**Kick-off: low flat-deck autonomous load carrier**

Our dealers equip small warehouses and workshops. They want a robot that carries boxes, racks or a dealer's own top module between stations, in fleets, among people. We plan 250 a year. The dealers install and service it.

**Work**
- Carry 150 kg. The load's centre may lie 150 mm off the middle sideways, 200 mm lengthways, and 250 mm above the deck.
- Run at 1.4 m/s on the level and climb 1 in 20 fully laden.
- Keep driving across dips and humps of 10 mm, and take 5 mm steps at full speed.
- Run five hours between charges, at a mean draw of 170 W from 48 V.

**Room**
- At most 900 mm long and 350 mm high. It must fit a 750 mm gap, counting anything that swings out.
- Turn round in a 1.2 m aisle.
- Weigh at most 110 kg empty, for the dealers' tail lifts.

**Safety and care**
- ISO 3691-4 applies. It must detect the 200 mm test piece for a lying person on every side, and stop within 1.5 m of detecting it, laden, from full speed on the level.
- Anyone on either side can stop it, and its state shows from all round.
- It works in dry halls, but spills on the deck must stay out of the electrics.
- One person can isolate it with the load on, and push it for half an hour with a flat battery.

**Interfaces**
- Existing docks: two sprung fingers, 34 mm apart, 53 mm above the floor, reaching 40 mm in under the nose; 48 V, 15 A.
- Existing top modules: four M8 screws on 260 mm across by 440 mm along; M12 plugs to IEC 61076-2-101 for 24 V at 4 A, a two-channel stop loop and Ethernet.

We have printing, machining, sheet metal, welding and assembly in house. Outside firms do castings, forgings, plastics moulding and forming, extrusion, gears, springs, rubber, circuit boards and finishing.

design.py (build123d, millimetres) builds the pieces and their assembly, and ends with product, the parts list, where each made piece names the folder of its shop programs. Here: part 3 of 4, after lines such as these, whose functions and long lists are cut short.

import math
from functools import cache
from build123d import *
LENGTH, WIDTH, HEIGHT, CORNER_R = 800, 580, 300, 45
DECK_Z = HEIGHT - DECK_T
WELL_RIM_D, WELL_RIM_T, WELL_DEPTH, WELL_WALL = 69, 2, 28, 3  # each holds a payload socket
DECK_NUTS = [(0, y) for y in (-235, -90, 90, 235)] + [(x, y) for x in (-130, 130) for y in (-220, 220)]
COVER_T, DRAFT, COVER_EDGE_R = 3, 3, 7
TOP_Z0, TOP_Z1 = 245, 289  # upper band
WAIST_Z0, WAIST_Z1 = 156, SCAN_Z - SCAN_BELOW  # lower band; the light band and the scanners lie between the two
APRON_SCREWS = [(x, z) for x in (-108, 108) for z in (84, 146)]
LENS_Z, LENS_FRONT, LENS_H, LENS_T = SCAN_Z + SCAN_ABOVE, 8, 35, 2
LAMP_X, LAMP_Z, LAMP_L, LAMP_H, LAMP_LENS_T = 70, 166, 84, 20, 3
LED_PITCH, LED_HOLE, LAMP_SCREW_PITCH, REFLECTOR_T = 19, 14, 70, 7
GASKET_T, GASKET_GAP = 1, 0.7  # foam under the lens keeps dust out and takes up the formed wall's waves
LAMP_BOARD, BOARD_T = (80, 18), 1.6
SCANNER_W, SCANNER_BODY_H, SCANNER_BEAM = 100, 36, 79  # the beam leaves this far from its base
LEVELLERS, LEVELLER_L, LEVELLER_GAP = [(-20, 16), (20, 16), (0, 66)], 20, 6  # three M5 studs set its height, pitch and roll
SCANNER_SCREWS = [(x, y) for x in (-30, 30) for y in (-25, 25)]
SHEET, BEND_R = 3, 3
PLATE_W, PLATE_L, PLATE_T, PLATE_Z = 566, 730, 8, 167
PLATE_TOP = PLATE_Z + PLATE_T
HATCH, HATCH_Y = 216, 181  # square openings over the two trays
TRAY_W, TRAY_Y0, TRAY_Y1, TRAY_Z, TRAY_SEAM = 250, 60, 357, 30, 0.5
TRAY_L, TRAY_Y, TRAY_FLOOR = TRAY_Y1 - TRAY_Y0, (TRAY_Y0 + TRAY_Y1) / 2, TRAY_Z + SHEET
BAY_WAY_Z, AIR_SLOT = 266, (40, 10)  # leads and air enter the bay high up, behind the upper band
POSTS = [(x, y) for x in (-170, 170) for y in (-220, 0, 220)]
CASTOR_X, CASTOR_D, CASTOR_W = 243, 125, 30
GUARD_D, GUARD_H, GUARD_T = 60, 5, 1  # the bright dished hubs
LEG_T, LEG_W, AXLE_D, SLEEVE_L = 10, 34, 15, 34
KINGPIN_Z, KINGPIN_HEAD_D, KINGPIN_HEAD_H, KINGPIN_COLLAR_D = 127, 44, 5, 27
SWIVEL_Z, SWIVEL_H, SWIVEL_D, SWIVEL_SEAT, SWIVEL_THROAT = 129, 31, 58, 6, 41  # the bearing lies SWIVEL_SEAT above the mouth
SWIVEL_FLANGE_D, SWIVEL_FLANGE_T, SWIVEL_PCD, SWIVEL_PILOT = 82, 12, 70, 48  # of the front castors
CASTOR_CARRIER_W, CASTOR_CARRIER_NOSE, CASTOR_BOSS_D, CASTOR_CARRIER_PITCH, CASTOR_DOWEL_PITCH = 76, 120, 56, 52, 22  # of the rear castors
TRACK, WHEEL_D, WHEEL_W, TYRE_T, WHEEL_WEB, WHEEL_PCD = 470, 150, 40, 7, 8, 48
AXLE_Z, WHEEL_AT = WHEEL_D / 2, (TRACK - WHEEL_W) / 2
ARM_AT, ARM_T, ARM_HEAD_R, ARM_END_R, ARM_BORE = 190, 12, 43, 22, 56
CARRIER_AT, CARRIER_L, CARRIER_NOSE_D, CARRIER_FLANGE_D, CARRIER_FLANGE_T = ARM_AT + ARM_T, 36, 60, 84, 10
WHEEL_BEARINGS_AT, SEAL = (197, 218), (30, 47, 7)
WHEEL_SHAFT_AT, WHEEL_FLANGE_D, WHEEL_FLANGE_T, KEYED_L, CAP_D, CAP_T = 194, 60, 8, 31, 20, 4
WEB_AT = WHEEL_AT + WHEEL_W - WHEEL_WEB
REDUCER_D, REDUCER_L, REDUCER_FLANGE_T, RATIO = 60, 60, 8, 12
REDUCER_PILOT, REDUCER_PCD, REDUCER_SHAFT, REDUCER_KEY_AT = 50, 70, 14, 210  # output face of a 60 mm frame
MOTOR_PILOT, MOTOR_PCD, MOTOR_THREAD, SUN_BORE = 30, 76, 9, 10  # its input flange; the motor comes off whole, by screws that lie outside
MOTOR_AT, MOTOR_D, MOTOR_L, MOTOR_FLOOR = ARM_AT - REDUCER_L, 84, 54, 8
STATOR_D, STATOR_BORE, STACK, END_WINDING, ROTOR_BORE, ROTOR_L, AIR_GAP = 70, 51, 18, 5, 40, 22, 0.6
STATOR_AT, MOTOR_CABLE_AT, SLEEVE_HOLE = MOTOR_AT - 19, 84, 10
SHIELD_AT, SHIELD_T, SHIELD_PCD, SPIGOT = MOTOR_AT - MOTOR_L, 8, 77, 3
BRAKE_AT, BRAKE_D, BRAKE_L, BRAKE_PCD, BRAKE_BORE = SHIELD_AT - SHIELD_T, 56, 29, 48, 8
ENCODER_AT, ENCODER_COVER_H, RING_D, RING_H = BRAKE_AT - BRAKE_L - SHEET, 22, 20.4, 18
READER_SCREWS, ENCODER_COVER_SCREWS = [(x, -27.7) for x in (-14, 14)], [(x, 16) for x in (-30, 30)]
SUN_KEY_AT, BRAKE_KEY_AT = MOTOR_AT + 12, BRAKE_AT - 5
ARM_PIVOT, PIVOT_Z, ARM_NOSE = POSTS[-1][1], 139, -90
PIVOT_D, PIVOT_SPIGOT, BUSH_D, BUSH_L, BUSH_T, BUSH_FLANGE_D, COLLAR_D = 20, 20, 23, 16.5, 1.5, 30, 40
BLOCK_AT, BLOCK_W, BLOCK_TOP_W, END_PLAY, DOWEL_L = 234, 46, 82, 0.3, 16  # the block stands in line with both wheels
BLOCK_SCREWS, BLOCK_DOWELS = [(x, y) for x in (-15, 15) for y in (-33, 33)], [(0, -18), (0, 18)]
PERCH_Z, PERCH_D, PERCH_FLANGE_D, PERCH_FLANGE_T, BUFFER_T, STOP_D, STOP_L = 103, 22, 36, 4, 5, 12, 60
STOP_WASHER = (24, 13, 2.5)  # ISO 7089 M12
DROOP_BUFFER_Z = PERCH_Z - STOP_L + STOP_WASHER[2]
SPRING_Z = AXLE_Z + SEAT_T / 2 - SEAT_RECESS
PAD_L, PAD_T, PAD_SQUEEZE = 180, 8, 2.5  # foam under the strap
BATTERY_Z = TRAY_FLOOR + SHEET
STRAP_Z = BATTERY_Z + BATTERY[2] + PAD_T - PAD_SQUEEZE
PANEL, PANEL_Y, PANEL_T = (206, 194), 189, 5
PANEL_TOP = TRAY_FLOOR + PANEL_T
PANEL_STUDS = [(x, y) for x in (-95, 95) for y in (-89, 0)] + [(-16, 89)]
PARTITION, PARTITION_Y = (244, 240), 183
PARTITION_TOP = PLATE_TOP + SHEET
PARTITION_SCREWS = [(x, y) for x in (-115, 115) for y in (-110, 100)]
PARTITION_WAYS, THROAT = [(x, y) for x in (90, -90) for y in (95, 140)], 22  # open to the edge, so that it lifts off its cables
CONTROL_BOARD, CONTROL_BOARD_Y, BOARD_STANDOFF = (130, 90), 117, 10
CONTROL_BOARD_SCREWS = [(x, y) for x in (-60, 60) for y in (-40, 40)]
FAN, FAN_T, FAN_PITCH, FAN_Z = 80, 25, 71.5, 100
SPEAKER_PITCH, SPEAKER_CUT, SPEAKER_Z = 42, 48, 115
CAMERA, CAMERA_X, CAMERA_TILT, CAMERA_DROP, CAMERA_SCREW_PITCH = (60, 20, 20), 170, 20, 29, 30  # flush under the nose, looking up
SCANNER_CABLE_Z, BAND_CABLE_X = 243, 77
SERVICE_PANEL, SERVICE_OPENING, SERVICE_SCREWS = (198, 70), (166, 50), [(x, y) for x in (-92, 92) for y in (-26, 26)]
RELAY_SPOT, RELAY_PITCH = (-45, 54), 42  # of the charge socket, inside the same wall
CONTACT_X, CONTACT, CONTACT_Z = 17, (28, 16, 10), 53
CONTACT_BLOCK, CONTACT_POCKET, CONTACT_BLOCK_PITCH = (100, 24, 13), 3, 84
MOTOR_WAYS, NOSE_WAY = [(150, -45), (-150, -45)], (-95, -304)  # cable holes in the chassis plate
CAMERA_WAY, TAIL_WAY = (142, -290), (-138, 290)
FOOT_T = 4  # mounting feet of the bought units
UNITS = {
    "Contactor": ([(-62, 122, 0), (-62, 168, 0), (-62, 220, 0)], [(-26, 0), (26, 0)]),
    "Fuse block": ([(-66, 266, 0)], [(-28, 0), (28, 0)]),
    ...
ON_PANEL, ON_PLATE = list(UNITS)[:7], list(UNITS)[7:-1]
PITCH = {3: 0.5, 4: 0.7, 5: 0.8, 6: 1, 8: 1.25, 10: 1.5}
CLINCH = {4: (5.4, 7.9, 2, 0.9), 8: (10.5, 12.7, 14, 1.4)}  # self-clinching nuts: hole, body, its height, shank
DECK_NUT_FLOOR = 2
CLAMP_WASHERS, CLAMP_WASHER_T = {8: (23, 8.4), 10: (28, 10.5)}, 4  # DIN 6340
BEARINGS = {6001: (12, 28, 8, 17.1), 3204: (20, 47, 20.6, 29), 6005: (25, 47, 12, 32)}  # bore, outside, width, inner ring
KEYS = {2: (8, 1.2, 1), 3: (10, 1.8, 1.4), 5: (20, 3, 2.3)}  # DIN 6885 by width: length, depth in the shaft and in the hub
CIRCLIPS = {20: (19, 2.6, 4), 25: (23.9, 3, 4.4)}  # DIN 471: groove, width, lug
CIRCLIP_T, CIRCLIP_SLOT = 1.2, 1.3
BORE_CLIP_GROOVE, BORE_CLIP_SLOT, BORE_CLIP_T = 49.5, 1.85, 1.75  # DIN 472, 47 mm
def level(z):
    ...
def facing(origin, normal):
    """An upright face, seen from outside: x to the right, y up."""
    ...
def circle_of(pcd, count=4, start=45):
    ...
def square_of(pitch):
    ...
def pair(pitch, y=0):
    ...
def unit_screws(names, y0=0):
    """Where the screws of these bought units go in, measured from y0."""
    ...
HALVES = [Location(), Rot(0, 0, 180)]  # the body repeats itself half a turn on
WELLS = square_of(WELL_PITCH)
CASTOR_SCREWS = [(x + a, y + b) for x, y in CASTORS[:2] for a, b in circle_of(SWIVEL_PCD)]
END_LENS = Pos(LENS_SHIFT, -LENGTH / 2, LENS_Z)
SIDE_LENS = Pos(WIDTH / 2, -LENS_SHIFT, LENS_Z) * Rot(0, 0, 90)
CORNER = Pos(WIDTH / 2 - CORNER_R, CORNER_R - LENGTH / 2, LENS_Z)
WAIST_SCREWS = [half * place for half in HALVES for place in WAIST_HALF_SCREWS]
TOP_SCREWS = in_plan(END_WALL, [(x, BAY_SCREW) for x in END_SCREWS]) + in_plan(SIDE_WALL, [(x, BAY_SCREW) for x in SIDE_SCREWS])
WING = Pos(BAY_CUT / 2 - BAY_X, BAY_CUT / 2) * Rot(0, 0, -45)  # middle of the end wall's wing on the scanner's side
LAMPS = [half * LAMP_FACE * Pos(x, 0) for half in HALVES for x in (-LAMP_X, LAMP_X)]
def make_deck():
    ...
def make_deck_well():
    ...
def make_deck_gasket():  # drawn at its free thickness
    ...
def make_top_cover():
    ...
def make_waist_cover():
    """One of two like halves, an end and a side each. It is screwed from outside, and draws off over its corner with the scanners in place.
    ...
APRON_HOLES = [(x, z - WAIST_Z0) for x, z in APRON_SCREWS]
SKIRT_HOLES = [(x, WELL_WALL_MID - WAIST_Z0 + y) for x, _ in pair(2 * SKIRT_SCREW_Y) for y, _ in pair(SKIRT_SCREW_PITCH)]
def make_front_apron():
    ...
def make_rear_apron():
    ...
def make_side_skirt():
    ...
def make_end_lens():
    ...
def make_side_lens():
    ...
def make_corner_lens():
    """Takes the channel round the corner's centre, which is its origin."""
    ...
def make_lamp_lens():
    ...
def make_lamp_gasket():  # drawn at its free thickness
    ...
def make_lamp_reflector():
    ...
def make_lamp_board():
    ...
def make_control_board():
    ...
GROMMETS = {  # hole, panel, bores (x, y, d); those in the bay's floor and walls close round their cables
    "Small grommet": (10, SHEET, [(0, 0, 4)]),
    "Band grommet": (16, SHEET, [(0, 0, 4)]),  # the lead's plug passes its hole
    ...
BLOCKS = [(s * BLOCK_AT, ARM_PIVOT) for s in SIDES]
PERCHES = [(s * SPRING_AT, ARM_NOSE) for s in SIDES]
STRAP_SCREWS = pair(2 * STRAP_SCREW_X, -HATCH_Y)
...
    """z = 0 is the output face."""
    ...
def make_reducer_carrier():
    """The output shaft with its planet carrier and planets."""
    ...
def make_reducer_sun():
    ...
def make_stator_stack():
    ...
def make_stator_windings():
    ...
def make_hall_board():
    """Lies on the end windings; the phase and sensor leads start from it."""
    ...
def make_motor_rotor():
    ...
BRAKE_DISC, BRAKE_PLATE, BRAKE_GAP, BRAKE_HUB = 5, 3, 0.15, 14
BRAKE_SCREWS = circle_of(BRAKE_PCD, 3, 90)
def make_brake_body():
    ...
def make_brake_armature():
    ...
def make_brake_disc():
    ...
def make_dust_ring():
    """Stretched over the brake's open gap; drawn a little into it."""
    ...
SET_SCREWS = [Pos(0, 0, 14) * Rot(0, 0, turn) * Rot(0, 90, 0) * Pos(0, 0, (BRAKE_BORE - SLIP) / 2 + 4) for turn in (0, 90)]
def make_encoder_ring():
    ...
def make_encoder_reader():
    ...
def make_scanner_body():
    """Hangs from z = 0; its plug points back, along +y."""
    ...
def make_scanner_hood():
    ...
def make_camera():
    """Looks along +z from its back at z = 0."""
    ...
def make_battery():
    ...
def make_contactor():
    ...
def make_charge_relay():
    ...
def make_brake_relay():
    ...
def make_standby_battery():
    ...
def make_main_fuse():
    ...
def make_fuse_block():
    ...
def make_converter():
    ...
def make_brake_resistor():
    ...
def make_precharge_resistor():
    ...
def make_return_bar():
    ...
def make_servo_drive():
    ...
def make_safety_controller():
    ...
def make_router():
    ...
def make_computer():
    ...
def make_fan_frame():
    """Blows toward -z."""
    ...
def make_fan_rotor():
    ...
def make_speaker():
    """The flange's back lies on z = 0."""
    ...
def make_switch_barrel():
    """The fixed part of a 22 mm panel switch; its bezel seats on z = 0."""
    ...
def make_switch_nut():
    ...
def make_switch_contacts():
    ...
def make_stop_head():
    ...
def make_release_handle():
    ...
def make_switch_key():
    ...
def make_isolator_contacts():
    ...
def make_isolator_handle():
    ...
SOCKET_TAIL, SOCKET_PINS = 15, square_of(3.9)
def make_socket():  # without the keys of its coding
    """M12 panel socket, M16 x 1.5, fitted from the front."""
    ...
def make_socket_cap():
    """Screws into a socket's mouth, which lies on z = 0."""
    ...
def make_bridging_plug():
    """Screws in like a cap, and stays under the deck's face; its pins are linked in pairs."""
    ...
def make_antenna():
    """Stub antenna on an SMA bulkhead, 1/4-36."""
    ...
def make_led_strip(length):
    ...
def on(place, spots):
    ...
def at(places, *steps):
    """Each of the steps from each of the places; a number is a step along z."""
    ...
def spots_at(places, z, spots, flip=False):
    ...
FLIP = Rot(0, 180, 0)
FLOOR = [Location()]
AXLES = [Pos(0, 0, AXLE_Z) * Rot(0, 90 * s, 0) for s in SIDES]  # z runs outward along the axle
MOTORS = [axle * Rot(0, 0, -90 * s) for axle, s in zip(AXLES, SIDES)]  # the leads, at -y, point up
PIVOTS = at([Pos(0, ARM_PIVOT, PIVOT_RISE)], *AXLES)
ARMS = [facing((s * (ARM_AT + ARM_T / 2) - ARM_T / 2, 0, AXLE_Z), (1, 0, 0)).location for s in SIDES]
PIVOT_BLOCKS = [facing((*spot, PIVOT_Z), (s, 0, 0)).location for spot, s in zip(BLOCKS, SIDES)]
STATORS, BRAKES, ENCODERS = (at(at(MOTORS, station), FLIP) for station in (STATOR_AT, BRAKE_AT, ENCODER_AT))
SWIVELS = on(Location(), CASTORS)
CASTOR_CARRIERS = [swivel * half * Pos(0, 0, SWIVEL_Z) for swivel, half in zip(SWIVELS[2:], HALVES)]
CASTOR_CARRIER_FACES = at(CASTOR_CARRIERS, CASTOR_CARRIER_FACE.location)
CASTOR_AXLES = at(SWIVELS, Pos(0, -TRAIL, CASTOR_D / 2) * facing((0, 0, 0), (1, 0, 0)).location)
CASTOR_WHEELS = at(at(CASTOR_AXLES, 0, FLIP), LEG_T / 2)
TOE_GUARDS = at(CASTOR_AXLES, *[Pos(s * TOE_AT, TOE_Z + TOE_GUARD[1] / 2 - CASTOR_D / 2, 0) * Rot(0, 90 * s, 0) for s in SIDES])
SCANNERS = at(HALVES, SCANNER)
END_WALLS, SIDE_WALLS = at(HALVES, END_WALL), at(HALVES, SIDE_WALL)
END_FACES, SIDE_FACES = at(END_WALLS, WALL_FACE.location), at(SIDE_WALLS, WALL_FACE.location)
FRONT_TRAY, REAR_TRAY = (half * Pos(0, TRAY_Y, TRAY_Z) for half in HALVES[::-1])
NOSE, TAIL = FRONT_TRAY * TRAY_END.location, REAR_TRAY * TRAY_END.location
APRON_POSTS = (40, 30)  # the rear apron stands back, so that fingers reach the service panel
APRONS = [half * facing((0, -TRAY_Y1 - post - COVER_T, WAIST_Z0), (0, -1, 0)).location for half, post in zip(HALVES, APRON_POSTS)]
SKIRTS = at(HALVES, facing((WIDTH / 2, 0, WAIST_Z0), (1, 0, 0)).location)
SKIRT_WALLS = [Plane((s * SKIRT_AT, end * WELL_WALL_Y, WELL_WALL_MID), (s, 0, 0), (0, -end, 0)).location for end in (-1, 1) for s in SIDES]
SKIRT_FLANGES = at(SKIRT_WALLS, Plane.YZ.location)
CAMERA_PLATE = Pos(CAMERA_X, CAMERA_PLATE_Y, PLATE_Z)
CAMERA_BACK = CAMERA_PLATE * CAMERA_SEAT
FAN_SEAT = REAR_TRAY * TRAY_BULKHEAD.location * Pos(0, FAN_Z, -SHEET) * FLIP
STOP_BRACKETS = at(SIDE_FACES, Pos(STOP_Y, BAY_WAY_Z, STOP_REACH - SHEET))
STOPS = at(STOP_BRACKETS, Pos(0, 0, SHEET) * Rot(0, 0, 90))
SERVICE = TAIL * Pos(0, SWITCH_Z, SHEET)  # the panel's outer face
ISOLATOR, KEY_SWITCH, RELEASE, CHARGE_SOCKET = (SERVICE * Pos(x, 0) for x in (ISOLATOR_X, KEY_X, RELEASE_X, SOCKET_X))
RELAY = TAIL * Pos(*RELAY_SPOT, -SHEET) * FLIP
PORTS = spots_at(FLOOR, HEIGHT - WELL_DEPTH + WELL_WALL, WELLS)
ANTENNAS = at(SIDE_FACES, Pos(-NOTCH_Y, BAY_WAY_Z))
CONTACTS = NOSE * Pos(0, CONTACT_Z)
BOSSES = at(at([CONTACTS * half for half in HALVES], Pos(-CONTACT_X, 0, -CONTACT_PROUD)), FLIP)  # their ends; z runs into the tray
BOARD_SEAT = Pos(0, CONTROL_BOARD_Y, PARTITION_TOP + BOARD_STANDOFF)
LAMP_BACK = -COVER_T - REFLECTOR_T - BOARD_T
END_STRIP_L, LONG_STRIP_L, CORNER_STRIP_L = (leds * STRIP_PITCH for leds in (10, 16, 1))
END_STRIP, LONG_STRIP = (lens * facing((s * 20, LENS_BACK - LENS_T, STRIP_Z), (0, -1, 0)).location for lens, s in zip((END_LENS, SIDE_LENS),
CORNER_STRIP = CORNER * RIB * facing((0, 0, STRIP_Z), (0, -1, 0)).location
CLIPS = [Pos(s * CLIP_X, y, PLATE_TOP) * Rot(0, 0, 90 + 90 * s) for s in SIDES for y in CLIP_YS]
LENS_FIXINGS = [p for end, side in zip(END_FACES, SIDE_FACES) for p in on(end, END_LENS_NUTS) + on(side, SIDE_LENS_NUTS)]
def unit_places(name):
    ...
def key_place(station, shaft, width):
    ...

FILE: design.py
# Screws that bear on plastics (covers, light band, feet of units) come with a dry nylon locking patch, DIN 267-28, and take no liquid.
# Every other screw that has no locking nut or washer goes in with threadlocker. Neither is a piece here
SCREWS = {
    "Deck screw": "ISO10642 M8x20", "Post screw": "ISO4762 M8x20", "Cover screw": "ISO7380-2 M4x10", "Waist screw": "ISO7380-2 M4x10",
    "Apron screw": "ISO7380-2 M4x10", "Skirt screw": "ISO7380-2 M4x10", "Clip screw": "ISO7380-2 M4x8", "Lamp screw": "ISO7380 M3x20",
    "Lens screw": "ISO7380-2 M4x8", "Scanner screw": "ISO7380 M5x10", "Camera screw": "ISO7380 M3x8", "Camera plate screw": "ISO7380 M4x10",
    "Bracket screw": "ISO7380 M4x10", "Service screw": "ISO7380 M4x10",
    "Strap screw": "ISO4762 M6x10", "Unit screw": "ISO4762 M4x8", "Computer screw": "ISO4762 M4x10", "Partition screw": "ISO4762 M4x8",
    "Board screw": "ISO7380 M3x6", "Fan screw": "ISO4762 M4x30", "Speaker screw": "ISO7380 M3x5", "Block screw": "ISO7380-2 M4x20",
    "Contact screw": "ISO4762 M5x12", "Castor screw": "ISO4762 M6x20", "Carrier screw": "ISO4762 M8x25", "Axle screw": "ISO7380 M8x16",
    "Pivot block screw": "ISO4762 M6x35", "Pivot screw": "ISO4762 M10x20", "Seat screw": "ISO4762 M6x22", "Perch screw": "ISO4762 M8x20",
    "Wheel screw": "ISO4762 M6x16", "Reducer screw": "ISO4762 M5x30", "Motor screw": "ISO4762 M4x16", "Shield screw": "ISO4762 M3x16",
    "Brake screw": "ISO4762 M3x40", "Reader screw": "ISO4762 M3x10", "Encoder cover screw": "ISO4762 M3x25",
}
screw = lambda name: make_screw(SCREWS[name])

if __name__ == "__main__":
    assembly = Compound(children=[
        Pos(0, 0, PLATE_Z) * make_chassis_plate(),  # Chassis plate-1
        FRONT_TRAY * make_battery_tray(),  # Battery tray-1
        REAR_TRAY * make_power_tray(),  # Power tray-1
        END_WALLS[0] * make_front_wall(),  # Front wall-1
        END_WALLS[1] * make_rear_wall(),  # Rear wall-1
        *[p * make_side_wall() for p in SIDE_WALLS],  # Side wall
        *[p * make_well_wall() for p in SKIRT_WALLS[:2]],  # Well wall
        *[p * make_skirt_bracket() for p in SKIRT_WALLS[2:]],  # Skirt bracket
        *[p * make_clinch_nut(4) for p in spots_at(FLOOR, TOP_Z1 - COVER_T - SHEET, TOP_SCREWS, True)],  # Cover nut
        *[p * make_clinch_nut(4) for p in spots_at([NOSE, TAIL], -SHEET, APRON_SCREWS, True)],  # Apron nut
        *[p * make_clinch_nut(4) for p in spots_at(SKIRT_FLANGES, -SHEET, SKIRT_NUTS, True)],  # Skirt nut
        *[p * make_clinch_nut(4) for p in spots_at([CONTACTS], -SHEET, pair(CONTACT_BLOCK_PITCH), True)],  # Block nut
        *[p * make_clinch_nut(4) for p in spots_at([FAN_SEAT], -SHEET, square_of(FAN_PITCH), True)],  # Fan nut
        *[p * make_clinch_nut(4) for p in spots_at([SERVICE], -2 * SHEET, SERVICE_SCREWS, True)],  # Service nut
        *[p * make_clinch_nut(4) for p in at(LENS_FIXINGS, Pos(0, 0, -SHEET) * FLIP)],  # Lens nut
        *[p * make_clinch_nut(4) for p in spots_at(SIDE_FACES, -SHEET, STOP_NUTS, True)],  # Bracket nut
        *[p * make_clinch_stud(5, LEVELLER_L) for p in spots_at(at(END_WALLS, WING), WING_TOP - PLATE_TOP - SHEET, LEVELLERS)],  # Levelling stud
        *[p * make_clinch_stud(4, 15) for p in on(Pos(0, PANEL_Y, TRAY_Z), PANEL_STUDS)],  # Panel stud
        *[p * make_clinch_stud(4, 15) for p in spots_at([RELAY], -SHEET, pair(RELAY_PITCH))],  # Relay stud
        *[p * make_deck_post() for p in on(level(PLATE_TOP), POSTS)],  # Deck post
        *[p * screw("Post screw") for p in spots_at(FLOOR, PLATE_Z, POSTS, True)],  # Post screw
        Pos(0, 0, DECK_Z) * make_deck(),  # Deck-1
        *[p * screw("Deck screw") for p in on(level(HEIGHT), POSTS)],  # Deck screw
        *[p * make_clinch_nut(8, DECK_NUT_FLOOR) for p in spots_at(FLOOR, DECK_Z, DECK_NUTS, True)],  # Deck nut
        *[p * make_deck_well() for p in on(level(HEIGHT), WELLS)],  # Deck well
        *[p * make_socket() for p in PORTS[:2]],  # Network socket
        *[p * make_nut(16, 19, 3) for p in at(PORTS[:2], -WELL_WALL - 3)],  # Network socket nut
        *[p * make_socket() for p in PORTS[2:]],  # Payload socket
        *[p * make_nut(16, 19, 3) for p in at(PORTS[2:], -WELL_WALL - 3)],  # Payload socket nut
        *[p * make_socket_cap() for p in at([*PORTS[:3], CHARGE_SOCKET], 4)],  # Socket cap
        PORTS[3] * Pos(0, 0, 4) * make_bridging_plug(),  # Bridging plug-1

        Pos(0, 0, TOP_Z0) * make_top_cover(),  # Top cover-1
        Pos(0, 0, TOP_Z1) * make_deck_gasket(),  # Deck gasket-1
        *[p * screw("Cover screw") for p in on(level(TOP_Z1), TOP_SCREWS)],  # Cover screw
        *[p * make_waist_cover() for p in at(HALVES, WAIST_Z0)],  # Waist cover
        *[p * screw("Waist screw") for p in WAIST_SCREWS],  # Waist screw
        APRONS[0] * make_front_apron(),  # Front apron-1
        APRONS[1] * make_rear_apron(),  # Rear apron-1
        *[p * make_standoff(4, APRON_POSTS[0]) for p in on(NOSE, APRON_SCREWS)],  # Front standoff
        *[p * make_standoff(4, APRON_POSTS[1]) for p in on(TAIL, APRON_SCREWS)],  # Rear standoff
        *[p * screw("Apron screw") for p in spots_at(APRONS, 0, APRON_HOLES)],  # Apron screw
        *[p * make_side_skirt() for p in SKIRTS],  # Side skirt
        *[p * screw("Skirt screw") for p in spots_at(SKIRTS, 0, SKIRT_HOLES)],  # Skirt screw
        *[p * make_end_lens() for p in at(HALVES, END_LENS)],  # End lens
        *[p * make_side_lens() for p in at(HALVES, SIDE_LENS)],  # Side lens
        *[p * make_corner_lens() for p in at(HALVES, CORNER)],  # Corner lens
        *[p * screw("Lens screw") for p in at(LENS_FIXINGS, LENS_T)],  # Lens screw
        *[p * make_led_strip(END_STRIP_L) for p in at(HALVES, END_STRIP)],  # End LED strip
        *[p * make_led_strip(LONG_STRIP_L) for p in at(HALVES, LONG_STRIP)],  # Long LED strip
        *[p * make_led_strip(CORNER_STRIP_L) for p in at(HALVES, CORNER_STRIP)],  # Corner LED strip
        *[p * make_lamp_lens() for p in at(LAMPS, GASKET_GAP)],  # Lamp lens
        *[p * make_lamp_gasket() for p in at(LAMPS, GASKET_GAP - GASKET_T)],  # Lamp gasket
        *[p * make_lamp_reflector() for p in at(LAMPS, -COVER_T - REFLECTOR_T)],  # Lamp reflector
        *[p * make_lamp_board() for p in at(LAMPS, LAMP_BACK)],  # Lamp board
        *[p * screw("Lamp screw") for p in spots_at(LAMPS, GASKET_GAP + LAMP_LENS_T, pair(LAMP_SCREW_PITCH))],  # Lamp screw
        *[p * make_nut(3, 5.5, 2.4, 4) for p in spots_at(LAMPS, LAMP_BACK, pair(LAMP_SCREW_PITCH), True)],  # Lamp nut

        *[p * make_scanner_body() for p in SCANNERS],  # Scanner body
        *[p * make_scanner_hood() for p in at(SCANNERS, -SCANNER_BODY_H)],  # Scanner hood
        *[p * make_scanner_plate() for p in SCANNERS],  # Scanner plate
        *[p * screw("Scanner screw") for p in spots_at(SCANNERS, SHEET, SCANNER_SCREWS)],  # Scanner screw
        *[p * make_nut(5, 8, 2.5) for p in spots_at(SCANNERS, 0, SCANNER_STUDS, True)],  # Levelling nut
        *[p * make_nut(5, 8, 4.7) for p in spots_at(SCANNERS, SHEET, SCANNER_STUDS)],  # Scanner plate nut
        CAMERA_BACK * make_camera(),  # Camera-1
        CAMERA_PLATE * make_camera_plate(),  # Camera plate-1
        *[p * screw("Camera screw") for p in spots_at([CAMERA_BACK], -SHEET, pair(CAMERA_SCREW_PITCH), True)],  # Camera screw
        *[p * screw("Camera plate screw") for p in spots_at(FLOOR, PLATE_Z - SHEET, CAMERA_PLATE_SCREWS, True)],  # Camera plate screw
        *[p * make_antenna() for p in ANTENNAS],  # Antenna
        *[p * make_nut(6.35, 8, 2) for p in at(ANTENNAS, -SHEET - 2)],  # Antenna nut
        NOSE * Pos(0, SPEAKER_Z) * make_speaker(),  # Speaker-1
        *[p * screw("Speaker screw") for p in spots_at([NOSE * Pos(0, SPEAKER_Z)], 1, square_of(SPEAKER_PITCH))],  # Speaker screw

        Pos(0, -HATCH_Y, TRAY_FLOOR) * make_battery_mat(),  # Battery mat-1
        Pos(0, -HATCH_Y, BATTERY_Z) * make_battery(),  # Battery-1
        Pos(0, -HATCH_Y, STRAP_Z) * make_battery_strap(),  # Battery strap-1
        Pos(0, -HATCH_Y, STRAP_Z - PAD_T) * make_strap_pad(),  # Strap pad-1
        *[p * screw("Strap screw") for p in on(level(PLATE_TOP + SHEET), STRAP_SCREWS)],  # Strap screw
        CONTACTS * make_contact_block(),  # Contact block-1

        *[p * screw("Block screw") for p in spots_at([CONTACTS], CONTACT_BLOCK[2], pair(CONTACT_BLOCK_PITCH))],  # Block screw
        *[p * make_charging_contact() for p in spots_at([CONTACTS], CONTACT_BLOCK[2] - CONTACT_POCKET, pair(2 * CONTACT_X))],  # Charging contact
        *[p * make_washer(15, 5.3, 1) for p in BOSSES],  # Contact washer
        *[p * make_lug() for p in at(BOSSES, 1)],  # Contact lug
        *[p * make_lock_washer() for p in at(BOSSES, 2)],  # Contact lock washer
        *[p * screw("Contact screw") for p in at(BOSSES, 3.2)],  # Contact screw
        Pos(0, PANEL_Y, TRAY_FLOOR) * make_power_panel(),  # Power panel-1
        *[p * make_nut(4, 7, 3.2, 5) for p in on(Pos(0, PANEL_Y, PANEL_TOP), PANEL_STUDS)],  # Panel nut
        *[p * make_contactor() for p in unit_places("Contactor")],  # Contactor
        *[p * make_main_fuse() for p in unit_places("Main fuse")],  # Main fuse
        *[p * make_fuse_block() for p in unit_places("Fuse block")],  # Fuse block
        *[p * make_converter() for p in unit_places("Converter 24 V")],  # Converter 24 V
        *[p * make_converter() for p in unit_places("Converter 12 V")],  # Converter 12 V
        *[p * make_brake_resistor() for p in unit_places("Brake resistor")],  # Brake resistor
        *[p * make_precharge_resistor() for p in unit_places("Precharge resistor")],  # Precharge resistor
        *[p * make_return_bar() for p in unit_places("Return bar")],  # Return bar
        *[p * make_servo_drive() for p in unit_places("Servo drive")],  # Servo drive
        *[p * make_safety_controller() for p in unit_places("Safety controller")],  # Safety controller
        *[p * make_router() for p in unit_places("Router")],  # Router
        *[p * make_standby_battery() for p in unit_places("Standby battery")],  # Standby battery
        *[p * make_brake_relay() for p in unit_places("Brake relay")],  # Brake relay
        *[p * make_computer() for p in unit_places("Computer")],  # Computer
        *[p * screw("Unit screw") for name in ON_PANEL + ON_PLATE for p in spots_at(unit_places(name), FOOT_T, UNITS[name][1])],  # Unit screw
        *[p * screw("Computer screw") for p in on(level(PARTITION_TOP + FOOT_T), unit_screws(["Computer"]))],  # Computer screw
        *[p * make_clinch_nut(4) for p in spots_at(FLOOR, PLATE_TOP, unit_screws(["Computer"]), True)],  # Computer nut
        Pos(0, PARTITION_Y, PLATE_TOP) * make_partition(),  # Partition-1
        *[p * screw("Partition screw") for p in on(Pos(0, PARTITION_Y, PARTITION_TOP), PARTITION_SCREWS)],  # Partition screw
        BOARD_SEAT * make_control_board(),  # Control board-1
        *[p * make_standoff(3, BOARD_STANDOFF) for p in spots_at([BOARD_SEAT], -BOARD_STANDOFF, CONTROL_BOARD_SCREWS)],  # Board standoff
        *[p * screw("Board screw") for p in spots_at([BOARD_SEAT], BOARD_T, CONTROL_BOARD_SCREWS)],  # Board screw
        FAN_SEAT * make_fan_frame(),  # Fan frame-1
        FAN_SEAT * make_fan_rotor(),  # Fan rotor-1
        *[p * screw("Fan screw") for p in spots_at([FAN_SEAT], FAN_T, square_of(FAN_PITCH))],  # Fan screw
        *[p * make_stop_bracket() for p in STOP_BRACKETS],  # Stop bracket
        *[p * screw("Bracket screw") for p in spots_at(SIDE_FACES, SHEET, STOP_NUTS)],  # Bracket screw
        *[p * make_switch_barrel() for p in STOPS],  # Stop barrel
        *[p * make_stop_head() for p in STOPS],  # Stop head
        *[p * make_switch_nut() for p in at(STOPS, -SHEET - 5)],  # Stop nut
        *[p * make_switch_contacts() for p in STOPS],  # Stop contacts
        SERVICE * Pos(0, 0, -SHEET) * make_service_panel(),  # Service panel-1
        *[p * screw("Service screw") for p in on(SERVICE, SERVICE_SCREWS)],  # Service screw
        ISOLATOR * make_switch_barrel(),  # Isolator barrel-1
        ISOLATOR * make_isolator_handle(),  # Isolator handle-1
        ISOLATOR * Pos(0, 0, -SHEET - 5) * make_switch_nut(),  # Isolator nut-1
        ISOLATOR * make_isolator_contacts(),  # Isolator contacts-1
        KEY_SWITCH * make_switch_barrel(),  # Key switch barrel-1
        KEY_SWITCH * make_switch_key(),  # Key switch lock-1
        KEY_SWITCH * Pos(0, 0, -SHEET - 5) * make_switch_nut(),  # Key switch nut-1
        KEY_SWITCH * make_switch_contacts(),  # Key switch contacts-1
        RELEASE * make_switch_barrel(),  # Release barrel-1
        RELEASE * make_release_handle(),  # Release handle-1
        RELEASE * Pos(0, 0, -SHEET - 5) * make_switch_nut(),  # Release nut-1
        RELEASE * make_switch_contacts(),  # Release contacts-1
        CHARGE_SOCKET * make_socket(),  # Charge socket-1
        CHARGE_SOCKET * Pos(0, 0, -SHEET - 3) * make_nut(16, 19, 3),  # Charge socket nut-1
        RELAY * make_charge_relay(),  # Charge relay-1
        *[p * make_nut(4, 7, 3.2, 5) for p in spots_at([RELAY], FOOT_T, pair(RELAY_PITCH))],  # Relay nut
        *[p * make_grommet("Small grommet") for p in spots_at(SIDE_FACES, 0, [STOP_WAY])],  # Small grommet
        *[p * make_grommet("Band grommet") for p in spots_at(END_FACES, 0, [(BAND_CABLE_X, BAY_WAY_Z)])],  # Band grommet
        *[p * make_grommet("Wall grommet") for p in at(END_WALLS, WING * WALL_FACE.location * Pos(0, SCANNER_CABLE_Z))],  # Wall grommet
        *[Pos(*spot, PLATE_TOP) * half * make_grommet("Drive grommet") for spot, half in zip(MOTOR_WAYS, HALVES)],  # Drive grommet
        Pos(*NOSE_WAY, PLATE_TOP) * make_grommet("Nose grommet"),  # Nose grommet-1
        Pos(*CAMERA_WAY, PLATE_TOP) * make_grommet("Camera grommet"),  # Camera grommet-1
        Pos(*TAIL_WAY, PLATE_TOP) * make_grommet("Tail grommet"),  # Tail grommet-1
        *[p * make_grommet("Partition grommet") for p in on(level(PARTITION_TOP), PARTITION_WAYS)],  # Partition grommet
        *[p * make_cable_clip() for p in CLIPS],  # Cable clip
        *[p * screw("Clip screw") for p in on(level(PLATE_TOP + CLIP_LEGS), CLIP_SCREWS)],  # Clip screw

        *[p * make_swivel_housing() for p in at(SWIVELS[:2], SWIVEL_Z)],  # Swivel housing
        *[p * screw("Castor screw") for p in spots_at(FLOOR, PLATE_Z - SWIVEL_FLANGE_T, CASTOR_SCREWS, True)],  # Castor screw
        *[p * make_castor_carrier() for p in CASTOR_CARRIERS],  # Castor carrier
        *[p * screw("Carrier screw") for p in spots_at(CASTOR_CARRIER_FACES, ARM_T, pair(CASTOR_CARRIER_PITCH))],  # Carrier screw
        *[p * make_dowel() for p in spots_at(CASTOR_CARRIER_FACES, -DOWEL_L / 2, pair(CASTOR_DOWEL_PITCH))],  # Carrier dowel
        *[p * make_bearing_ring(3204, False) for p in at(SWIVELS, SWIVEL_BEARING_Z)],  # Swivel bearing outer
        *[p * make_bearing_ring(3204, True) for p in at(SWIVELS, SWIVEL_BEARING_Z)],  # Swivel bearing inner
        *[p * make_bore_circlip() for p in at(SWIVELS, SWIVEL_BEARING_Z - BORE_CLIP_T)],  # Swivel circlip
        *[p * make_kingpin() for p in at(SWIVELS, KINGPIN_Z)],  # Kingpin
        *[p * make_circlip(20) for p in at(SWIVELS, SWIVEL_Z + SWIVEL_SHOULDER)],  # Kingpin circlip
        *[p * make_castor_leg() for p in at(CASTOR_AXLES, -LEG_T / 2)],  # Castor leg
        *[p * make_toe_guard() for p in TOE_GUARDS],  # Toe guard
        *[p * make_castor_axle() for p in CASTOR_AXLES],  # Castor axle
        *[p * make_castor_sleeve() for p in CASTOR_WHEELS],  # Castor sleeve
        *[p * make_castor_centre() for p in at(CASTOR_WHEELS, (SLEEVE_L - CASTOR_W) / 2)],  # Castor centre
        *[p * make_castor_tread() for p in at(CASTOR_WHEELS, (SLEEVE_L - CASTOR_W) / 2)],  # Castor tread
        *[p * make_clamp_washer(8) for p in at(CASTOR_WHEELS, SLEEVE_L)],  # Axle washer
        *[p * make_thread_guard() for p in at(CASTOR_WHEELS, SLEEVE_L + CLAMP_WASHER_T)],  # Thread guard
        *[p * screw("Axle screw") for p in at(CASTOR_WHEELS, SLEEVE_L + CLAMP_WASHER_T + GUARD_T)],  # Axle screw

        *[p * make_pivot_block() for p in PIVOT_BLOCKS],  # Pivot block
        *[p * screw("Pivot block screw") for p in spots_at(FLOOR, PIVOT_Z, around(BLOCKS, BLOCK_SCREWS), True)],  # Pivot block screw
        *[p * make_dowel() for p in on(level(PLATE_TOP - DOWEL_L), around(BLOCKS, BLOCK_DOWELS))],  # Dowel
        *[p * make_pivot_bush() for p in at(at(at(PIVOTS, BLOCK_AT), 0, FLIP), BLOCK_W / 2)],  # Pivot bush
        *[p * make_pivot_pin() for p in at(PIVOTS, CARRIER_AT)],  # Pivot pin
        *[p * make_washer(28, PIVOT_D, 1) for p in at(PIVOTS, PIVOT_CLIP_AT - 1)],  # Pivot shim
        *[p * make_circlip(PIVOT_D) for p in at(PIVOTS, PIVOT_CLIP_AT)],  # Pivot circlip
        *[p * make_clamp_washer(10) for p in at(PIVOTS, ARM_AT - CLAMP_WASHER_T)],  # Pivot washer
        *[p * screw("Pivot screw") for p in spots_at(PIVOTS, ARM_AT - CLAMP_WASHER_T, [(0, 0)], True)],  # Pivot screw
        *[p * make_swing_arm() for p in ARMS],  # Swing arm
        *[p * make_spring_seat() for p in at(HALVES[:1], *[Pos(*spot, AXLE_Z) * half for spot, half in zip(PERCHES, HALVES)])],  # Spring seat
        *[p * screw("Seat screw") for p in spots_at(AXLES, CARRIER_AT, [(z, y) for y, z in SEAT_SCREWS])],  # Seat screw
        *[p * make_spring_perch() for p in on(level(PERCH_Z), PERCHES)],  # Spring perch
        *[p * screw("Perch screw") for p in on(level(PLATE_TOP), PERCHES)],  # Perch screw
        *[p * make_suspension_spring() for p in on(level(SPRING_Z), PERCHES)],  # Suspension spring
        *[p * make_buffer() for p in at(on(Location(), PERCHES), PERCH_Z - BUFFER_T, DROOP_BUFFER_Z)],  # Buffer
        *[p * make_stop_screw() for p in spots_at(FLOOR, PERCH_Z, PERCHES, True)],  # Droop screw
        *[p * make_washer(*STOP_WASHER) for p in on(level(PERCH_Z - STOP_L), PERCHES)],  # Droop washer

        *[p * make_hub_carrier() for p in at(AXLES, CARRIER_AT)],  # Hub carrier
        *[p * make_bearing_ring(6005, False) for p in at(AXLES, *WHEEL_BEARINGS_AT)],  # Wheel bearing outer
        *[p * make_bearing_ring(6005, True) for p in at(AXLES, *WHEEL_BEARINGS_AT)],  # Wheel bearing inner
        *[p * make_shaft_seal() for p in at(at(AXLES, CARRIER_AT + CARRIER_L), FLIP)],  # Shaft seal
        *[p * make_wheel_shaft() for p in at(AXLES, WHEEL_SHAFT_AT)],  # Wheel shaft
        *[p * make_sealing_cap() for p in at(AXLES, WEB_AT + SPIGOT - 0.5)],  # Sealing cap
        *[p * make_circlip(25) for p in at(AXLES, WHEEL_BEARINGS_AT[0] - CIRCLIP_T)],  # Wheel circlip
        *[p * make_drive_hub() for p in at(AXLES, WHEEL_AT)],  # Drive hub
        *[p * make_drive_tyre() for p in at(AXLES, WHEEL_AT + 1)],  # Drive tyre
        *[p * screw("Wheel screw") for p in spots_at(AXLES, WHEEL_AT + WHEEL_W, circle_of(WHEEL_PCD))],  # Wheel screw
        *[p * make_reducer_housing() for p in at(AXLES, ARM_AT)],  # Reducer housing
        *[p * make_reducer_carrier() for p in at(AXLES, ARM_AT)],  # Reducer carrier
        *[p * make_reducer_sun() for p in at(MOTORS, ARM_AT)],  # Reducer sun
        *[p * make_key(5) for p in at(AXLES, key_place(REDUCER_KEY_AT, REDUCER_SHAFT, 5))],  # Wheel key
        *[p * screw("Reducer screw") for p in spots_at(AXLES, CARRIER_AT + CARRIER_FLANGE_T, circle_of(REDUCER_PCD))],  # Reducer screw
        *[p * make_motor_housing() for p in at(MOTORS, MOTOR_AT)],  # Motor housing
        *[p * screw("Motor screw") for p in spots_at(MOTORS, MOTOR_AT + REDUCER_FLANGE_T, circle_of(MOTOR_PCD, start=0))],  # Motor screw
        *[p * make_lead_sleeve() for p in at(MOTORS, facing((0, -STATOR_D / 2 - 0.2, MOTOR_CABLE_AT), (0, -1, 0)).location)],  # Lead sleeve
        *[p * make_stator_stack() for p in STATORS],  # Stator stack
        *[p * make_stator_windings() for p in STATORS],  # Stator windings
        *[p * make_hall_board() for p in at(STATORS, STACK + END_WINDING)],  # Stator sensor board
        *[p * make_motor_rotor() for p in at(STATORS, (STACK - ROTOR_L) / 2)],  # Motor rotor
        *[p * make_rotor_shaft() for p in at(MOTORS, MOTOR_AT)],  # Rotor shaft
        *[p * make_bearing_ring(6001, False) for p in at(MOTORS, MOTOR_AT - BEARINGS[6001][2], SHIELD_AT + SPIGOT - BEARINGS[6001][2])],  # Motor bearing outer
        *[p * make_bearing_ring(6001, True) for p in at(MOTORS, MOTOR_AT - BEARINGS[6001][2], SHIELD_AT + SPIGOT - BEARINGS[6001][2])],  # Motor bearing inner
        *[p * make_key(3) for p in at(MOTORS, key_place(SUN_KEY_AT, SUN_BORE, 3))],  # Sun key
        *[p * make_key(2) for p in at(MOTORS, key_place(BRAKE_KEY_AT, BRAKE_BORE, 2))],  # Brake key
        *[p * make_wave_washer() for p in at(MOTORS, WAVE_AT)],  # Wave washer
        *[p * make_end_shield() for p in at(MOTORS, SHIELD_AT)],  # End shield
        *[p * screw("Shield screw") for p in spots_at(MOTORS, BRAKE_AT, circle_of(SHIELD_PCD), True)],  # Shield screw
        *[p * make_brake_body() for p in BRAKES],  # Brake body
        *[p * make_brake_armature() for p in at(BRAKES, BRAKE_DISC)],  # Brake armature
        *[p * make_brake_disc() for p in BRAKES],  # Brake disc
        *[p * make_dust_ring() for p in BRAKES],  # Brake dust ring
        *[p * screw("Brake screw") for p in spots_at(ENCODERS, 0, BRAKE_SCREWS)],  # Brake screw
        *[p * make_encoder_plate() for p in at(ENCODERS, -SHEET)],  # Encoder plate
        *[p * make_encoder_ring() for p in ENCODERS],  # Encoder ring
        *[p * make_set_screw() for p in at(ENCODERS, *SET_SCREWS)],  # Encoder set screw
        *[p * make_encoder_reader() for p in ENCODERS],  # Encoder reader
        *[p * screw("Reader screw") for p in spots_at(ENCODERS, 6.8, READER_SCREWS)],  # Reader screw
        *[p * make_encoder_cover() for p in ENCODERS],  # Encoder cover
        *[p * screw("Encoder cover screw") for p in spots_at(ENCODERS, ENCODER_COVER_H, ENCODER_COVER_SCREWS)],  # Encoder cover screw
    ])

    # Pieces

    STEEL, ALU, FREE_CUTTING, LIGHT_BAND = "mild steel S235", "aluminium 6061-T6", "free-cutting steel 11SMnPb30", "#f51846 plastic"
    MADE = {  # by material and finish
        ("structural steel S355", "black powder coat"): ["Chassis plate"],
        (STEEL, "black powder coat"): ["Battery tray", "Power tray", "Front wall", "Rear wall", "Side wall", "Well wall", "Skirt bracket", "Service panel"],
        (STEEL, "zinc steel"): ["Battery strap", "Scanner plate"],
        (STEEL, "yellow powder coat"): ["Stop bracket"],
        ("structural steel S355", "zinc steel"): ["Swing arm"],
        (STEEL, "blackened steel"): ["Castor leg", "Toe guard"],
        ("structural steel S355", "blackened steel"): ["Kingpin"],
        ("steel C45", "blackened steel"): ["Castor axle", "Pivot pin", "Wheel shaft", "End shield"],
        ("steel C45", "steel"): ["Rotor shaft"],
        (FREE_CUTTING, "zinc steel"): ["Spring perch"],
        ("spring steel", "blackened steel"): ["Suspension spring"],
        (ALU, "#4c5868 paint"): ["Deck"],
        (ALU, "aluminium"): ["Deck post", "Pivot block", "Spring seat", "Hub carrier", "Drive hub"],
        (ALU, "black anodised aluminium"): ["Swivel housing", "Castor carrier", "Motor housing"],
        ("aluminium 5052-H32", "black anodised aluminium"): ["Camera plate"],
        ("aluminium 5052-H32", "aluminium"): ["Power panel", "Partition", "Encoder plate"],
        ("copper", "nickel"): ["Charging contact"],
        ("ABS", "#4f7796 plastic"): ["Top cover", "Waist cover", "Front apron", "Rear apron", "Side skirt"],
        ("PC", LIGHT_BAND): ["End lens", "Side lens"],  # opal, and red only while lit
        ("resin", LIGHT_BAND): ["Corner lens"],
        ("acrylic", "white plastic"): ["Lamp lens"],
        ("PA12", "white plastic"): ["Lamp reflector"],
        ("PA12", "black plastic"): ["Encoder cover"],
        ("acetal (POM)", "black plastic"): ["Deck well"],
        ("phenolic laminate", "black plastic"): ["Contact block"],
        ("TPU", "dark grey rubber"): ["Drive tyre"],
        ("foam", "black foam"): ["Strap pad", "Lamp gasket", "Deck gasket"],
        ("rubber EPDM", "black rubber"): ["Battery mat"],
        ("rubber NR", "black rubber"): ["Buffer"],
        ("FR4", "white"): ["Lamp board"],
        ("FR4", "green"): ["Control board"],
    }

    def thread(d, z0, z1, male=False, pitch=None, spot=(0, 0)):
        return {"male": male, "d": d, "pitch": pitch or PITCH[d], "from": [*spot, z0], "to": [*spot, z1]}

    def bought(name, material, finish, grams, *threads):
        return {"bought": name, "material": material, "finish": finish, "grams": grams, **({"threads": list(threads)} if threads else {})}

    def standoff(size, length, grams):
        stud = 2 * size
        return bought(f"male-female hexagon standoff M{size} x {length} + {stud}, brass", "brass", "nickel", grams, thread(size, 0, -stud, True),
                      thread(size, length, max(2, length - stud - 1)))

    def bought_screw(size):
        standard, metric = size.split(" M")
        d, length = map(int, metric.split("x"))
        if standard == "ISO7380-2":
            return bought(f"flanged button head socket screw M{d} x {length}, ISO 7380 part 2", "steel 10.9", "blackened steel", 0.7 + length / 12,
                          thread(d, 0, -length, True))
        return {"bought": size}

    def panel_switch(name, label, moving, finish, grams, contacts=28):
        return {f"{name} barrel": bought(label, "PA6", "black plastic", 14, thread(22, -0.5, -14, True, 1.5)),
                f"{name} {moving}": bought(label, "PA6", finish, grams),
                f"{name} nut": bought(label, "PA6", "grey plastic", 4, thread(22, 0, 5, pitch=1.5)),
                f"{name} contacts": bought(label, "PA6", "grey plastic", contacts)}

    def panel_socket(name, label):
        return {name: bought(label, "brass", "black plastic", 21, thread(16, 0, -SOCKET_TAIL, True, 1.5), thread(12, 4, -5, pitch=1)),
                f"{name} nut": bought(label, "brass", "nickel", 3, thread(16, 0, 3, pitch=1.5))}

    MOTOR = "frameless brushless motor kit, 48 V, stator 70 x 18, 1.25 N m, 310 W, with Hall sensors"
    REDUCER = f"planetary reducer 60 mm, two stages, {RATIO}:1, 40 N m, sealed"
    BRAKE, ENCODER = "power-off holding brake 56 mm, 1 N m, 24 V 9 W, keyed bore 8", "magnetic ring safety encoder, two channels, 5 V, 8192 steps, hub bore 8"
    CASTOR_WHEEL, SCANNER_NAME = "polyurethane wheel 125 x 30, bore 15, ball-bearing, aluminium centre, 200 kg", "safety laser scanner 275 degrees, 24 V 4 W"
    FAN_NAME, ANTENNA = "axial fan 80 x 80 x 25, 24 V, 64 m3/h", "Wi-Fi stub antenna with SMA bulkhead"
    SWIVEL_BEARING = "double-row angular contact ball bearing 3204 2RS, 20 x 47 x 20.6"
    SCREW_FINISH = {"Apron screw": "#4f7796 paint", "Skirt screw": "#4f7796 paint", "Waist screw": "#4f7796 paint",
                    "Lamp screw": "zinc steel", "Axle screw": "zinc steel"}  # heads that show match what they hold
    pieces = {
        **{name: {"folder": name.lower().replace(" ", "_"), "material": material, "finish": finish}
           for (material, finish), names in MADE.items() for name in names},
        **{name: {**bought_screw(size), **({"finish": SCREW_FINISH[name]} if name in SCREW_FINISH else {})} for name, size in SCREWS.items()},
        **{f"{name} bearing {race}": {"bought": f"BEARING {number}"} for name, number in (("Wheel", 6005), ("Motor", 6001)) for race in ("inner", "outer")},
        **{f"Swivel bearing {race}": bought(SWIVEL_BEARING, "bearing steel", "bright steel", grams) for race, grams in (("inner", 45), ("outer", 115))},
        **{name: bought(f"slit rubber grommet {hole} mm, groove {panel} mm, open {' + '.join(str(d) for *_, d in bores)}", "rubber", "black rubber", hole / 8)
           for name, (hole, panel, bores) in GROMMETS.items()},
        **{f"{name} key": bought(f"parallel key DIN6885 A {w} x {w} x {KEYS[w][0]}, steel C45", "steel C45", "bright steel", grams)
           for name, w, grams in (("Wheel", 5, 3.7), ("Sun", 3, 0.7), ("Brake", 2, 0.2))},
        **{f"{name} circlip": bought(f"shaft circlip DIN 471 {d} x 1.2, groove {CIRCLIPS[d][0]} x 1.3", "spring steel", "blackened spring steel", 1.6)
           for name, d in (("Wheel", 25), ("Pivot", PIVOT_D), ("Kingpin", 20))},
        "Swivel circlip": bought("bore circlip DIN 472 47 x 1.75, groove 49.5 x 1.85", "spring steel", "blackened spring steel", 6.5),
        **{f"{name} LED strip": bought(f"RGB LED strip 24 V 7 W/m, self-adhesive, {length} mm", "polyimide", "white plastic", length / 30)
           for name, length in (("End", END_STRIP_L), ("Long", LONG_STRIP_L), ("Corner", CORNER_STRIP_L))},
        **{f"{name} nut": {"bought": "CLINCH M4"} for name in ("Cover", "Apron", "Skirt", "Block", "Fan", "Computer", "Service", "Lens", "Bracket")},
        "Deck nut": bought("blind self-clinching nut M8, closed end, steel, for a hole of 10.5", "steel", "zinc steel", 9.5,
                           thread(8, -CLINCH[8][3], CLINCH[8][2] - DECK_NUT_FLOOR)),
        "Deck screw": bought("countersunk sealing screw M8 x 20, hexagon socket, 90 degrees, with an O-ring under its head", "stainless steel",
                             "#4c5868 paint", 11, thread(8, -5, -20, True)),
        "Levelling stud": {"bought": f"STUD M5x{LEVELLER_L}"}, "Levelling nut": {"bought": "ISO4035 M5"}, "Scanner plate nut": {"bought": "ISO4032 M5"},
        "Panel stud": {"bought": "STUD M4x15"}, "Relay stud": {"bought": "STUD M4x15"},
        "Lamp nut": {"bought": "ISO10511 M3"}, "Panel nut": {"bought": "ISO10511 M4"}, "Relay nut": {"bought": "ISO10511 M4"},
        "Dowel": {"bought": f"ISO2338 5x{DOWEL_L}"}, "Carrier dowel": {"bought": f"ISO2338 5x{DOWEL_L}"}, "Droop washer": {"bought": "ISO7089 M12"},
        "Contact washer": bought("large washer ISO7093 M5, 15 x 1, brass", "brass", "brass", 1.3),
        "Contact lug": bought("ring terminal 4 mm2, M5, bent 90 degrees", "copper", "tin", 1.8),
        "Contact lock washer": bought("spring lock washer M5, DIN 127 B, 5.1 x 9.2 x 1.2", "zinc steel", "zinc steel", 0.36),
        "Socket cap": bought("sealing screw cap for an M12 socket, IP67", "PA6", "black plastic", 2, thread(12, 0, -6, True, 1)),
        "Bridging plug": bought("M12 bridging plug, 4 pins linked 1-2 and 3-4, IP67", "brass", "black plastic", 9, thread(12, 0, -6, True, 1)),
        "Brake dust ring": bought(f"rubber dust ring for a brake of {BRAKE_D} mm, nbr", "rubber", "black rubber", 5),
        "Wave washer": {**bought("wave spring washer for bearing 6001, 27.6 x 23 x 0.3, 40 N", "spring steel", "bright steel", 0.43), "flexible": True},
        "Cable clip": {**bought("nylon P-clip 12 mm, 10 wide, M4, black", "PA6", "black plastic", 0.95), "flexible": True},
        "Sealing cap": bought(f"sealing end cap {CAP_D} x {CAP_T}, nbr", "rubber", "black rubber", 3),  # a steel cup in a rubber skin
        "Lead sleeve": bought(f"rubber cable sleeve {SLEEVE_HOLE} x 7 x 8", "rubber", "black rubber", 0.5),
        "Encoder set screw": {"bought": "ISO4026 M3x4"},
        "Axle washer": bought("hardened thick washer DIN 6340, 8.4 x 23 x 4", "steel C45", "zinc steel", 11),
        "Pivot washer": bought("hardened thick washer DIN 6340, 10.5 x 28 x 4", "steel C45", "zinc steel", 16),
        "Pivot shim": bought("shim ring 20 x 28 x 1, steel, DIN 988", "steel", "steel", 2.4),
        "Pivot bush": bought("flanged composite bush 20 x 23 x 16.5, flange 30", "mild steel strip with sintered bronze and PTFE lining",
                             "tin-plated steel", 16),
        "Droop screw": bought("shoulder screw 12 x 60, M10, ISO 7379, 12.9", "alloy steel 12.9", "blackened steel", 76, thread(10, -3, -16, True)),
        "Shaft seal": bought("rotary shaft seal 30 x 47 x 7, type A, nbr", "rubber", "black rubber", 16),
        "Front standoff": standoff(4, APRON_POSTS[0], 14), "Rear standoff": standoff(4, APRON_POSTS[1], 11), "Board standoff": standoff(3, BOARD_STANDOFF, 2),
        "Thread guard": bought(f"pressed steel thread guard for a castor wheel, {GUARD_D} mm, bore 8.4", "steel", "zinc steel", 22),
        "Castor tread": bought(CASTOR_WHEEL, "polyurethane", "#c22a33 rubber", 140), "Castor centre": bought(CASTOR_WHEEL, "aluminium", "aluminium", 330),
        "Castor sleeve": bought(CASTOR_WHEEL, "steel", "steel", 36),
        "Reducer housing": bought(REDUCER, "steel", "blackened steel", 780, *[thread(5, 0, -REDUCER_FLANGE_T, spot=spot) for spot in circle_of(REDUCER_PCD)]),
        "Reducer carrier": bought(REDUCER, "steel", "steel", 300), "Reducer sun": bought(REDUCER, "steel", "steel", 45),
        "Stator stack": bought(MOTOR, "laminated silicon steel", "steel", 161), "Stator windings": bought(MOTOR, "copper, potted", "copper", 110),
        "Stator sensor board": bought(MOTOR, "glass-epoxy board", "green", 3), "Motor rotor": bought(MOTOR, "steel ring with neodymium magnets", "nickel", 113),
        "Brake body": bought(BRAKE, STEEL, "zinc steel", 254), "Brake armature": bought(BRAKE, STEEL, "nitrided grey steel", 51),
        "Brake disc": bought(BRAKE, "steel hub, aluminium disc with linings", "black linings", 25),
        "Encoder reader": bought(ENCODER, "zinc die casting", "zinc", 32),
        "Encoder ring": bought(ENCODER, STEEL, "black magnetic rim on steel", 29,
                               *[{**thread(3, 0, 0), "from": list((p * Pos(0, 0, -0.5)).position), "to": list((p * Pos(0, 0, -4)).position)}
                                 for p in SET_SCREWS]),
        "Scanner body": bought(SCANNER_NAME, "aluminium", "yellow paint", 590, *[thread(5, 0, -9, spot=spot) for spot in SCANNER_SCREWS]),
        "Scanner hood": bought(SCANNER_NAME, "PC", "black plastic", 80),
        "Camera": bought("stereo depth camera, USB 3, 5 V 3 W", "aluminium", "black paint", 45,
                         *[thread(3, 0, 6, spot=spot) for spot in pair(CAMERA_SCREW_PITCH)]),
        "Antenna": bought(ANTENNA, "brass", "black plastic", 12, thread(6.35, 0, -11, True, 0.706)),
        "Antenna nut": bought(ANTENNA, "brass", "gold", 0.4, thread(6.35, 0, 2, pitch=0.706)),
        "Speaker": bought("square-frame loudspeaker 52 mm, 8 ohm, 5 W", "zinc steel", "black paint", 106),
        "Battery": bought("LiFePO4 battery 48 V 21 Ah with BMS protection, thermistor, breaker and quick-release plug", "steel", "dark grey paint", 14000),
        "Contactor": bought("sealed DC contactor 100 A, 24 V coil 2 W, with mirror contact", "PA6", "black plastic", 190),
        "Main fuse": bought("MIDI fuse 30 A 70 V in its holder", "PA6", "red plastic", 60),
        "Fuse block": bought("blade fuse block, 80 V, with fuses of 20, 10, 10 and 5 A", "PA6", "black plastic", 70),
        "Charge relay": bought("DC relay 20 A 75 V, 48 V coil 1 W, with mirror contact", "PA6", "black plastic", 45),
        "Converter 24 V": bought("DC-DC converter 48 V to 24 V, 240 W", "aluminium", "aluminium", 300),
        "Converter 12 V": bought("DC-DC converter 48 V to 12 V, 120 W", "aluminium", "aluminium", 280),
        "Brake resistor": bought("aluminium-housed brake resistor 2.5 ohm 100 W, 1.5 kW for 1 s", "aluminium", "gold", 115),
        "Precharge resistor": bought("aluminium-housed precharge resistor 22 ohm 25 W with its relay", "aluminium", "gold", 25),
        "Return bar": bought("insulated bus bar, 5 studs, 100 A", "brass", "black plastic", 90),
        "Servo drive": bought("brushless servo drive 48 V, 10 A, 25 A peak, CANopen, safe torque off, 25 A brake chopper", "aluminium", "dark grey paint", 380),
        "Standby battery": bought("NiMH standby battery 24 V 0.8 Ah with its charger and a 2 A fuse", "ABS", "black plastic", 310),

        "Brake relay": bought("force-guided relay module 24 V 1 W, four changeover poles of 2 A, with mirror contact", "PA6", "grey plastic", 60),
        "Safety controller": bought("safety controller 24 V 8 W, two channels, Category 3, with speed monitor, two safe brake outputs and Ethernet",
                                    "PC", "yellow plastic", 520),
        "Router": bought("industrial Wi-Fi router with Ethernet switch, 12 V 6 W", "aluminium", "grey paint", 220),
        "Computer": bought("fanless industrial computer 12 V 35 W", "aluminium", "dark grey paint", 1400),
        "Fan frame": bought(FAN_NAME, "pbt, glass-filled", "black plastic", 44), "Fan rotor": bought(FAN_NAME, "pbt, glass-filled", "dark grey plastic", 30),
        **panel_switch("Stop", "emergency stop switch for a 22 mm hole, latching mushroom head, 2 NC", "head", "red plastic", 14),
        **panel_switch("Key switch", "switch with lock for a 22 mm hole: off, on and a sprung reset, 2 NO", "lock", "chrome", 24),
        **panel_switch("Isolator", "battery isolator switch 63 A, 60 V DC, for a 22 mm hole, lockable", "handle", "red plastic", 16, 140),
        **panel_switch("Release", "selector switch for a 22 mm hole, 2 positions, maintained, 1 NO + 1 NC", "handle", "blue plastic", 6),
        **panel_socket("Payload socket", "circular connector M12, A-coded, 4 pins, panel, front mount, IP67, 60 V, 4 A"),
        **panel_socket("Network socket", "circular connector M12, D-coded, 4 pins, panel, front mount, IP67, 60 V, 4 A"),
        **panel_socket("Charge socket", "circular connector M12 T, 4 pins, panel, front mount, IP67, 63 V, 12 A"),
    }

    def of(i, *names):
        """The copies that belong to number i of a repeated group; (name, n) stands for n copies in each group."""
        counts = [name if isinstance(name, tuple) else (name, 1) for name in names]
        return [f"{name}-{i * n + k + 1}" for name, n in counts for k in range(n)]

    def every(name, count):
        return of(0, (name, count))

    def point(place, *spot):
        return list((place * Pos(*spot) if spot else place).position)

    def way(place, sign=1):
        return list(Plane(place).z_dir * sign)

    def put(copies, direction=None, travel=40):
        return {"put": copies, **({"from": list(direction), "travel": travel} if direction else {})}

    def reach_in(copies, *moves):
        return {"put": copies, "path": [list(move) for move in moves]}

    def group(name, steps, direction, travel):
        return [{"group": name, "steps": steps}, put([f"@{name}"], direction, travel)]

    ABOVE, BELOW, AHEAD, BEHIND = (0, 0, 1), (0, 0, -1), (0, -1, 0), (0, 1, 0)
    SIDE_NAMES, CASTOR_NAMES = ("right", "left"), ("front right", "front left", "rear right", "rear left")
    bodies, joints, joins, stops, couples, drives, springs, wheels = {"frame": []}, [], [], [], [], [], [], []

    def joint(name, parent, copies, place, kind="hinge", **more):
        bodies[name] = copies
        joints.append({"name": name, "type": kind, "on": parent, "moves": name, "at": point(place), "axis": way(place), **more})

    def join(first, others, how):
        joins.extend([first, other, how] for other in others)

    def clinched(host, direction, *fittings):
        """A sheet piece whose clinch parts, each with the way it comes from, are pressed in before it is welded on."""
        for copies, _ in fittings:
            join(host, copies, "press")  # the sheet flows into their knurled undercut
        return group(host.lower(), [put([host]), *[put(copies, side, 25) for copies, side in fittings]], direction, 40)

    # The frame: MAG stitch welds, closed round the walls' ends and all along the trays' corners and rims; then powder coat, with the threads masked

    side_walls, well_walls, cover_nuts = every("Side wall", 2), every("Well wall", 2), every("Cover nut", len(TOP_SCREWS))
    skirt_walls = well_walls + every("Skirt bracket", 2)
    lens_nuts = [of(i, ("Lens nut", len(LENS_FIXINGS) // 2)) for i in range(2)]  # of an end wall, then of a side wall
    join("Chassis plate-1", ["Battery tray-1", "Power tray-1", "Front wall-1", "Rear wall-1", *side_walls, *skirt_walls], "weld")
    join("Battery tray-1", well_walls, "weld")
    order = [put(["Chassis plate-1"]),
             *clinched("Battery tray-1", BELOW, (of(0, ("Apron nut", 4), ("Block nut", 2)), BEHIND)),
             *clinched("Power tray-1", BELOW, (of(1, ("Apron nut", 4)) + every("Fan nut", 4) + every("Service nut", 4), AHEAD),
                       (every("Panel stud", len(PANEL_STUDS)), BELOW), (every("Relay stud", 2), BEHIND))]
    for i, wall in enumerate(("Front wall-1", "Rear wall-1")):
        join(wall, side_walls, "weld")
        order += clinched(wall, ABOVE, (cover_nuts[2 * i:2 * i + 2] + of(i, ("Levelling stud", 3)), BELOW), (lens_nuts[i][:3], way(END_FACES[i], -1)))
    for i, wall in enumerate(skirt_walls):
        order += clinched(wall, BELOW, (of(i, ("Skirt nut", 2)), way(SKIRT_FLANGES[i], -1)))
    for i, wall in enumerate(side_walls):
        order += clinched(wall, ABOVE, (cover_nuts[4 + 3 * i:7 + 3 * i], BELOW), (lens_nuts[i][3:] + of(i, ("Bracket nut", 2)), way(SIDE_FACES[i], -1)))

    # Castors: the front pair under the chassis plate, the rear pair on the swing arms

    def castor(i, housing, body):
        """Lists a castor's joints and joins, and gives the steps that build it, all but its wheels."""
        toes = of(i, ("Toe guard", 2))
        name, (pin, leg, axle, inner, outer) = CASTOR_NAMES[i], of(i, "Kingpin", "Castor leg", "Castor axle", "Swivel bearing inner", "Swivel bearing outer")
        joint(f"{name} swivel", body, [pin, leg, axle, inner, *of(i, "Kingpin circlip", ("Castor sleeve", 2), ("Axle washer", 2), ("Thread guard", 2),
                                                                  ("Axle screw", 2)), *toes], SWIVELS[i] * Pos(0, 0, SWIVEL_BEARING_Z))
        join(leg, [pin, *toes], "weld")  # fillet welds on both faces
        join(leg, [axle], "press")
        join(pin, [inner], "press")
        join(pin, of(i, "Kingpin circlip"), "snap")
        join(housing, [outer], "press")
        join(housing, of(i, "Swivel circlip"), "snap")
        for k, twin in enumerate(("a", "b"), 2 * i):
            joint(f"{name} wheel {twin}", f"{name} swivel", of(k, "Castor centre", "Castor tread"), Pos(CASTOR_WHEELS[k].position) * Rot(0, 90, 0))
            wheels.append([f"{name} wheel {twin}", *of(k, "Castor tread")])
        return [put([housing]), put([inner, outer], BELOW), put(of(i, "Swivel circlip"), BELOW),
                *group(f"{name} fork", [put([pin]), put([leg], BELOW), put(toes[:1], BEHIND), put(toes[1:], AHEAD), put([axle], (1, 0, 0), 60)], BELOW, 50),
                put(of(i, "Kingpin circlip"), ABOVE)]

    for i, housing in enumerate(every("Swivel housing", 2)):
        order += group(f"{CASTOR_NAMES[i]} castor", castor(i, housing, "frame"), BELOW, 60)
        order += [put(of(2 * i + k, ("Castor screw", 2)), BELOW, travel) for k, travel in enumerate((160, 40))]  # the fork swivels out of the driver's way

    # Drives

    floor_grommets = [*every("Drive grommet", 2), "Nose grommet-1", "Camera grommet-1", "Tail grommet-1"]
    order += [put(every("Deck post", 6), ABOVE), put(every("Post screw", 6), BELOW), put(floor_grommets, ABOVE)]
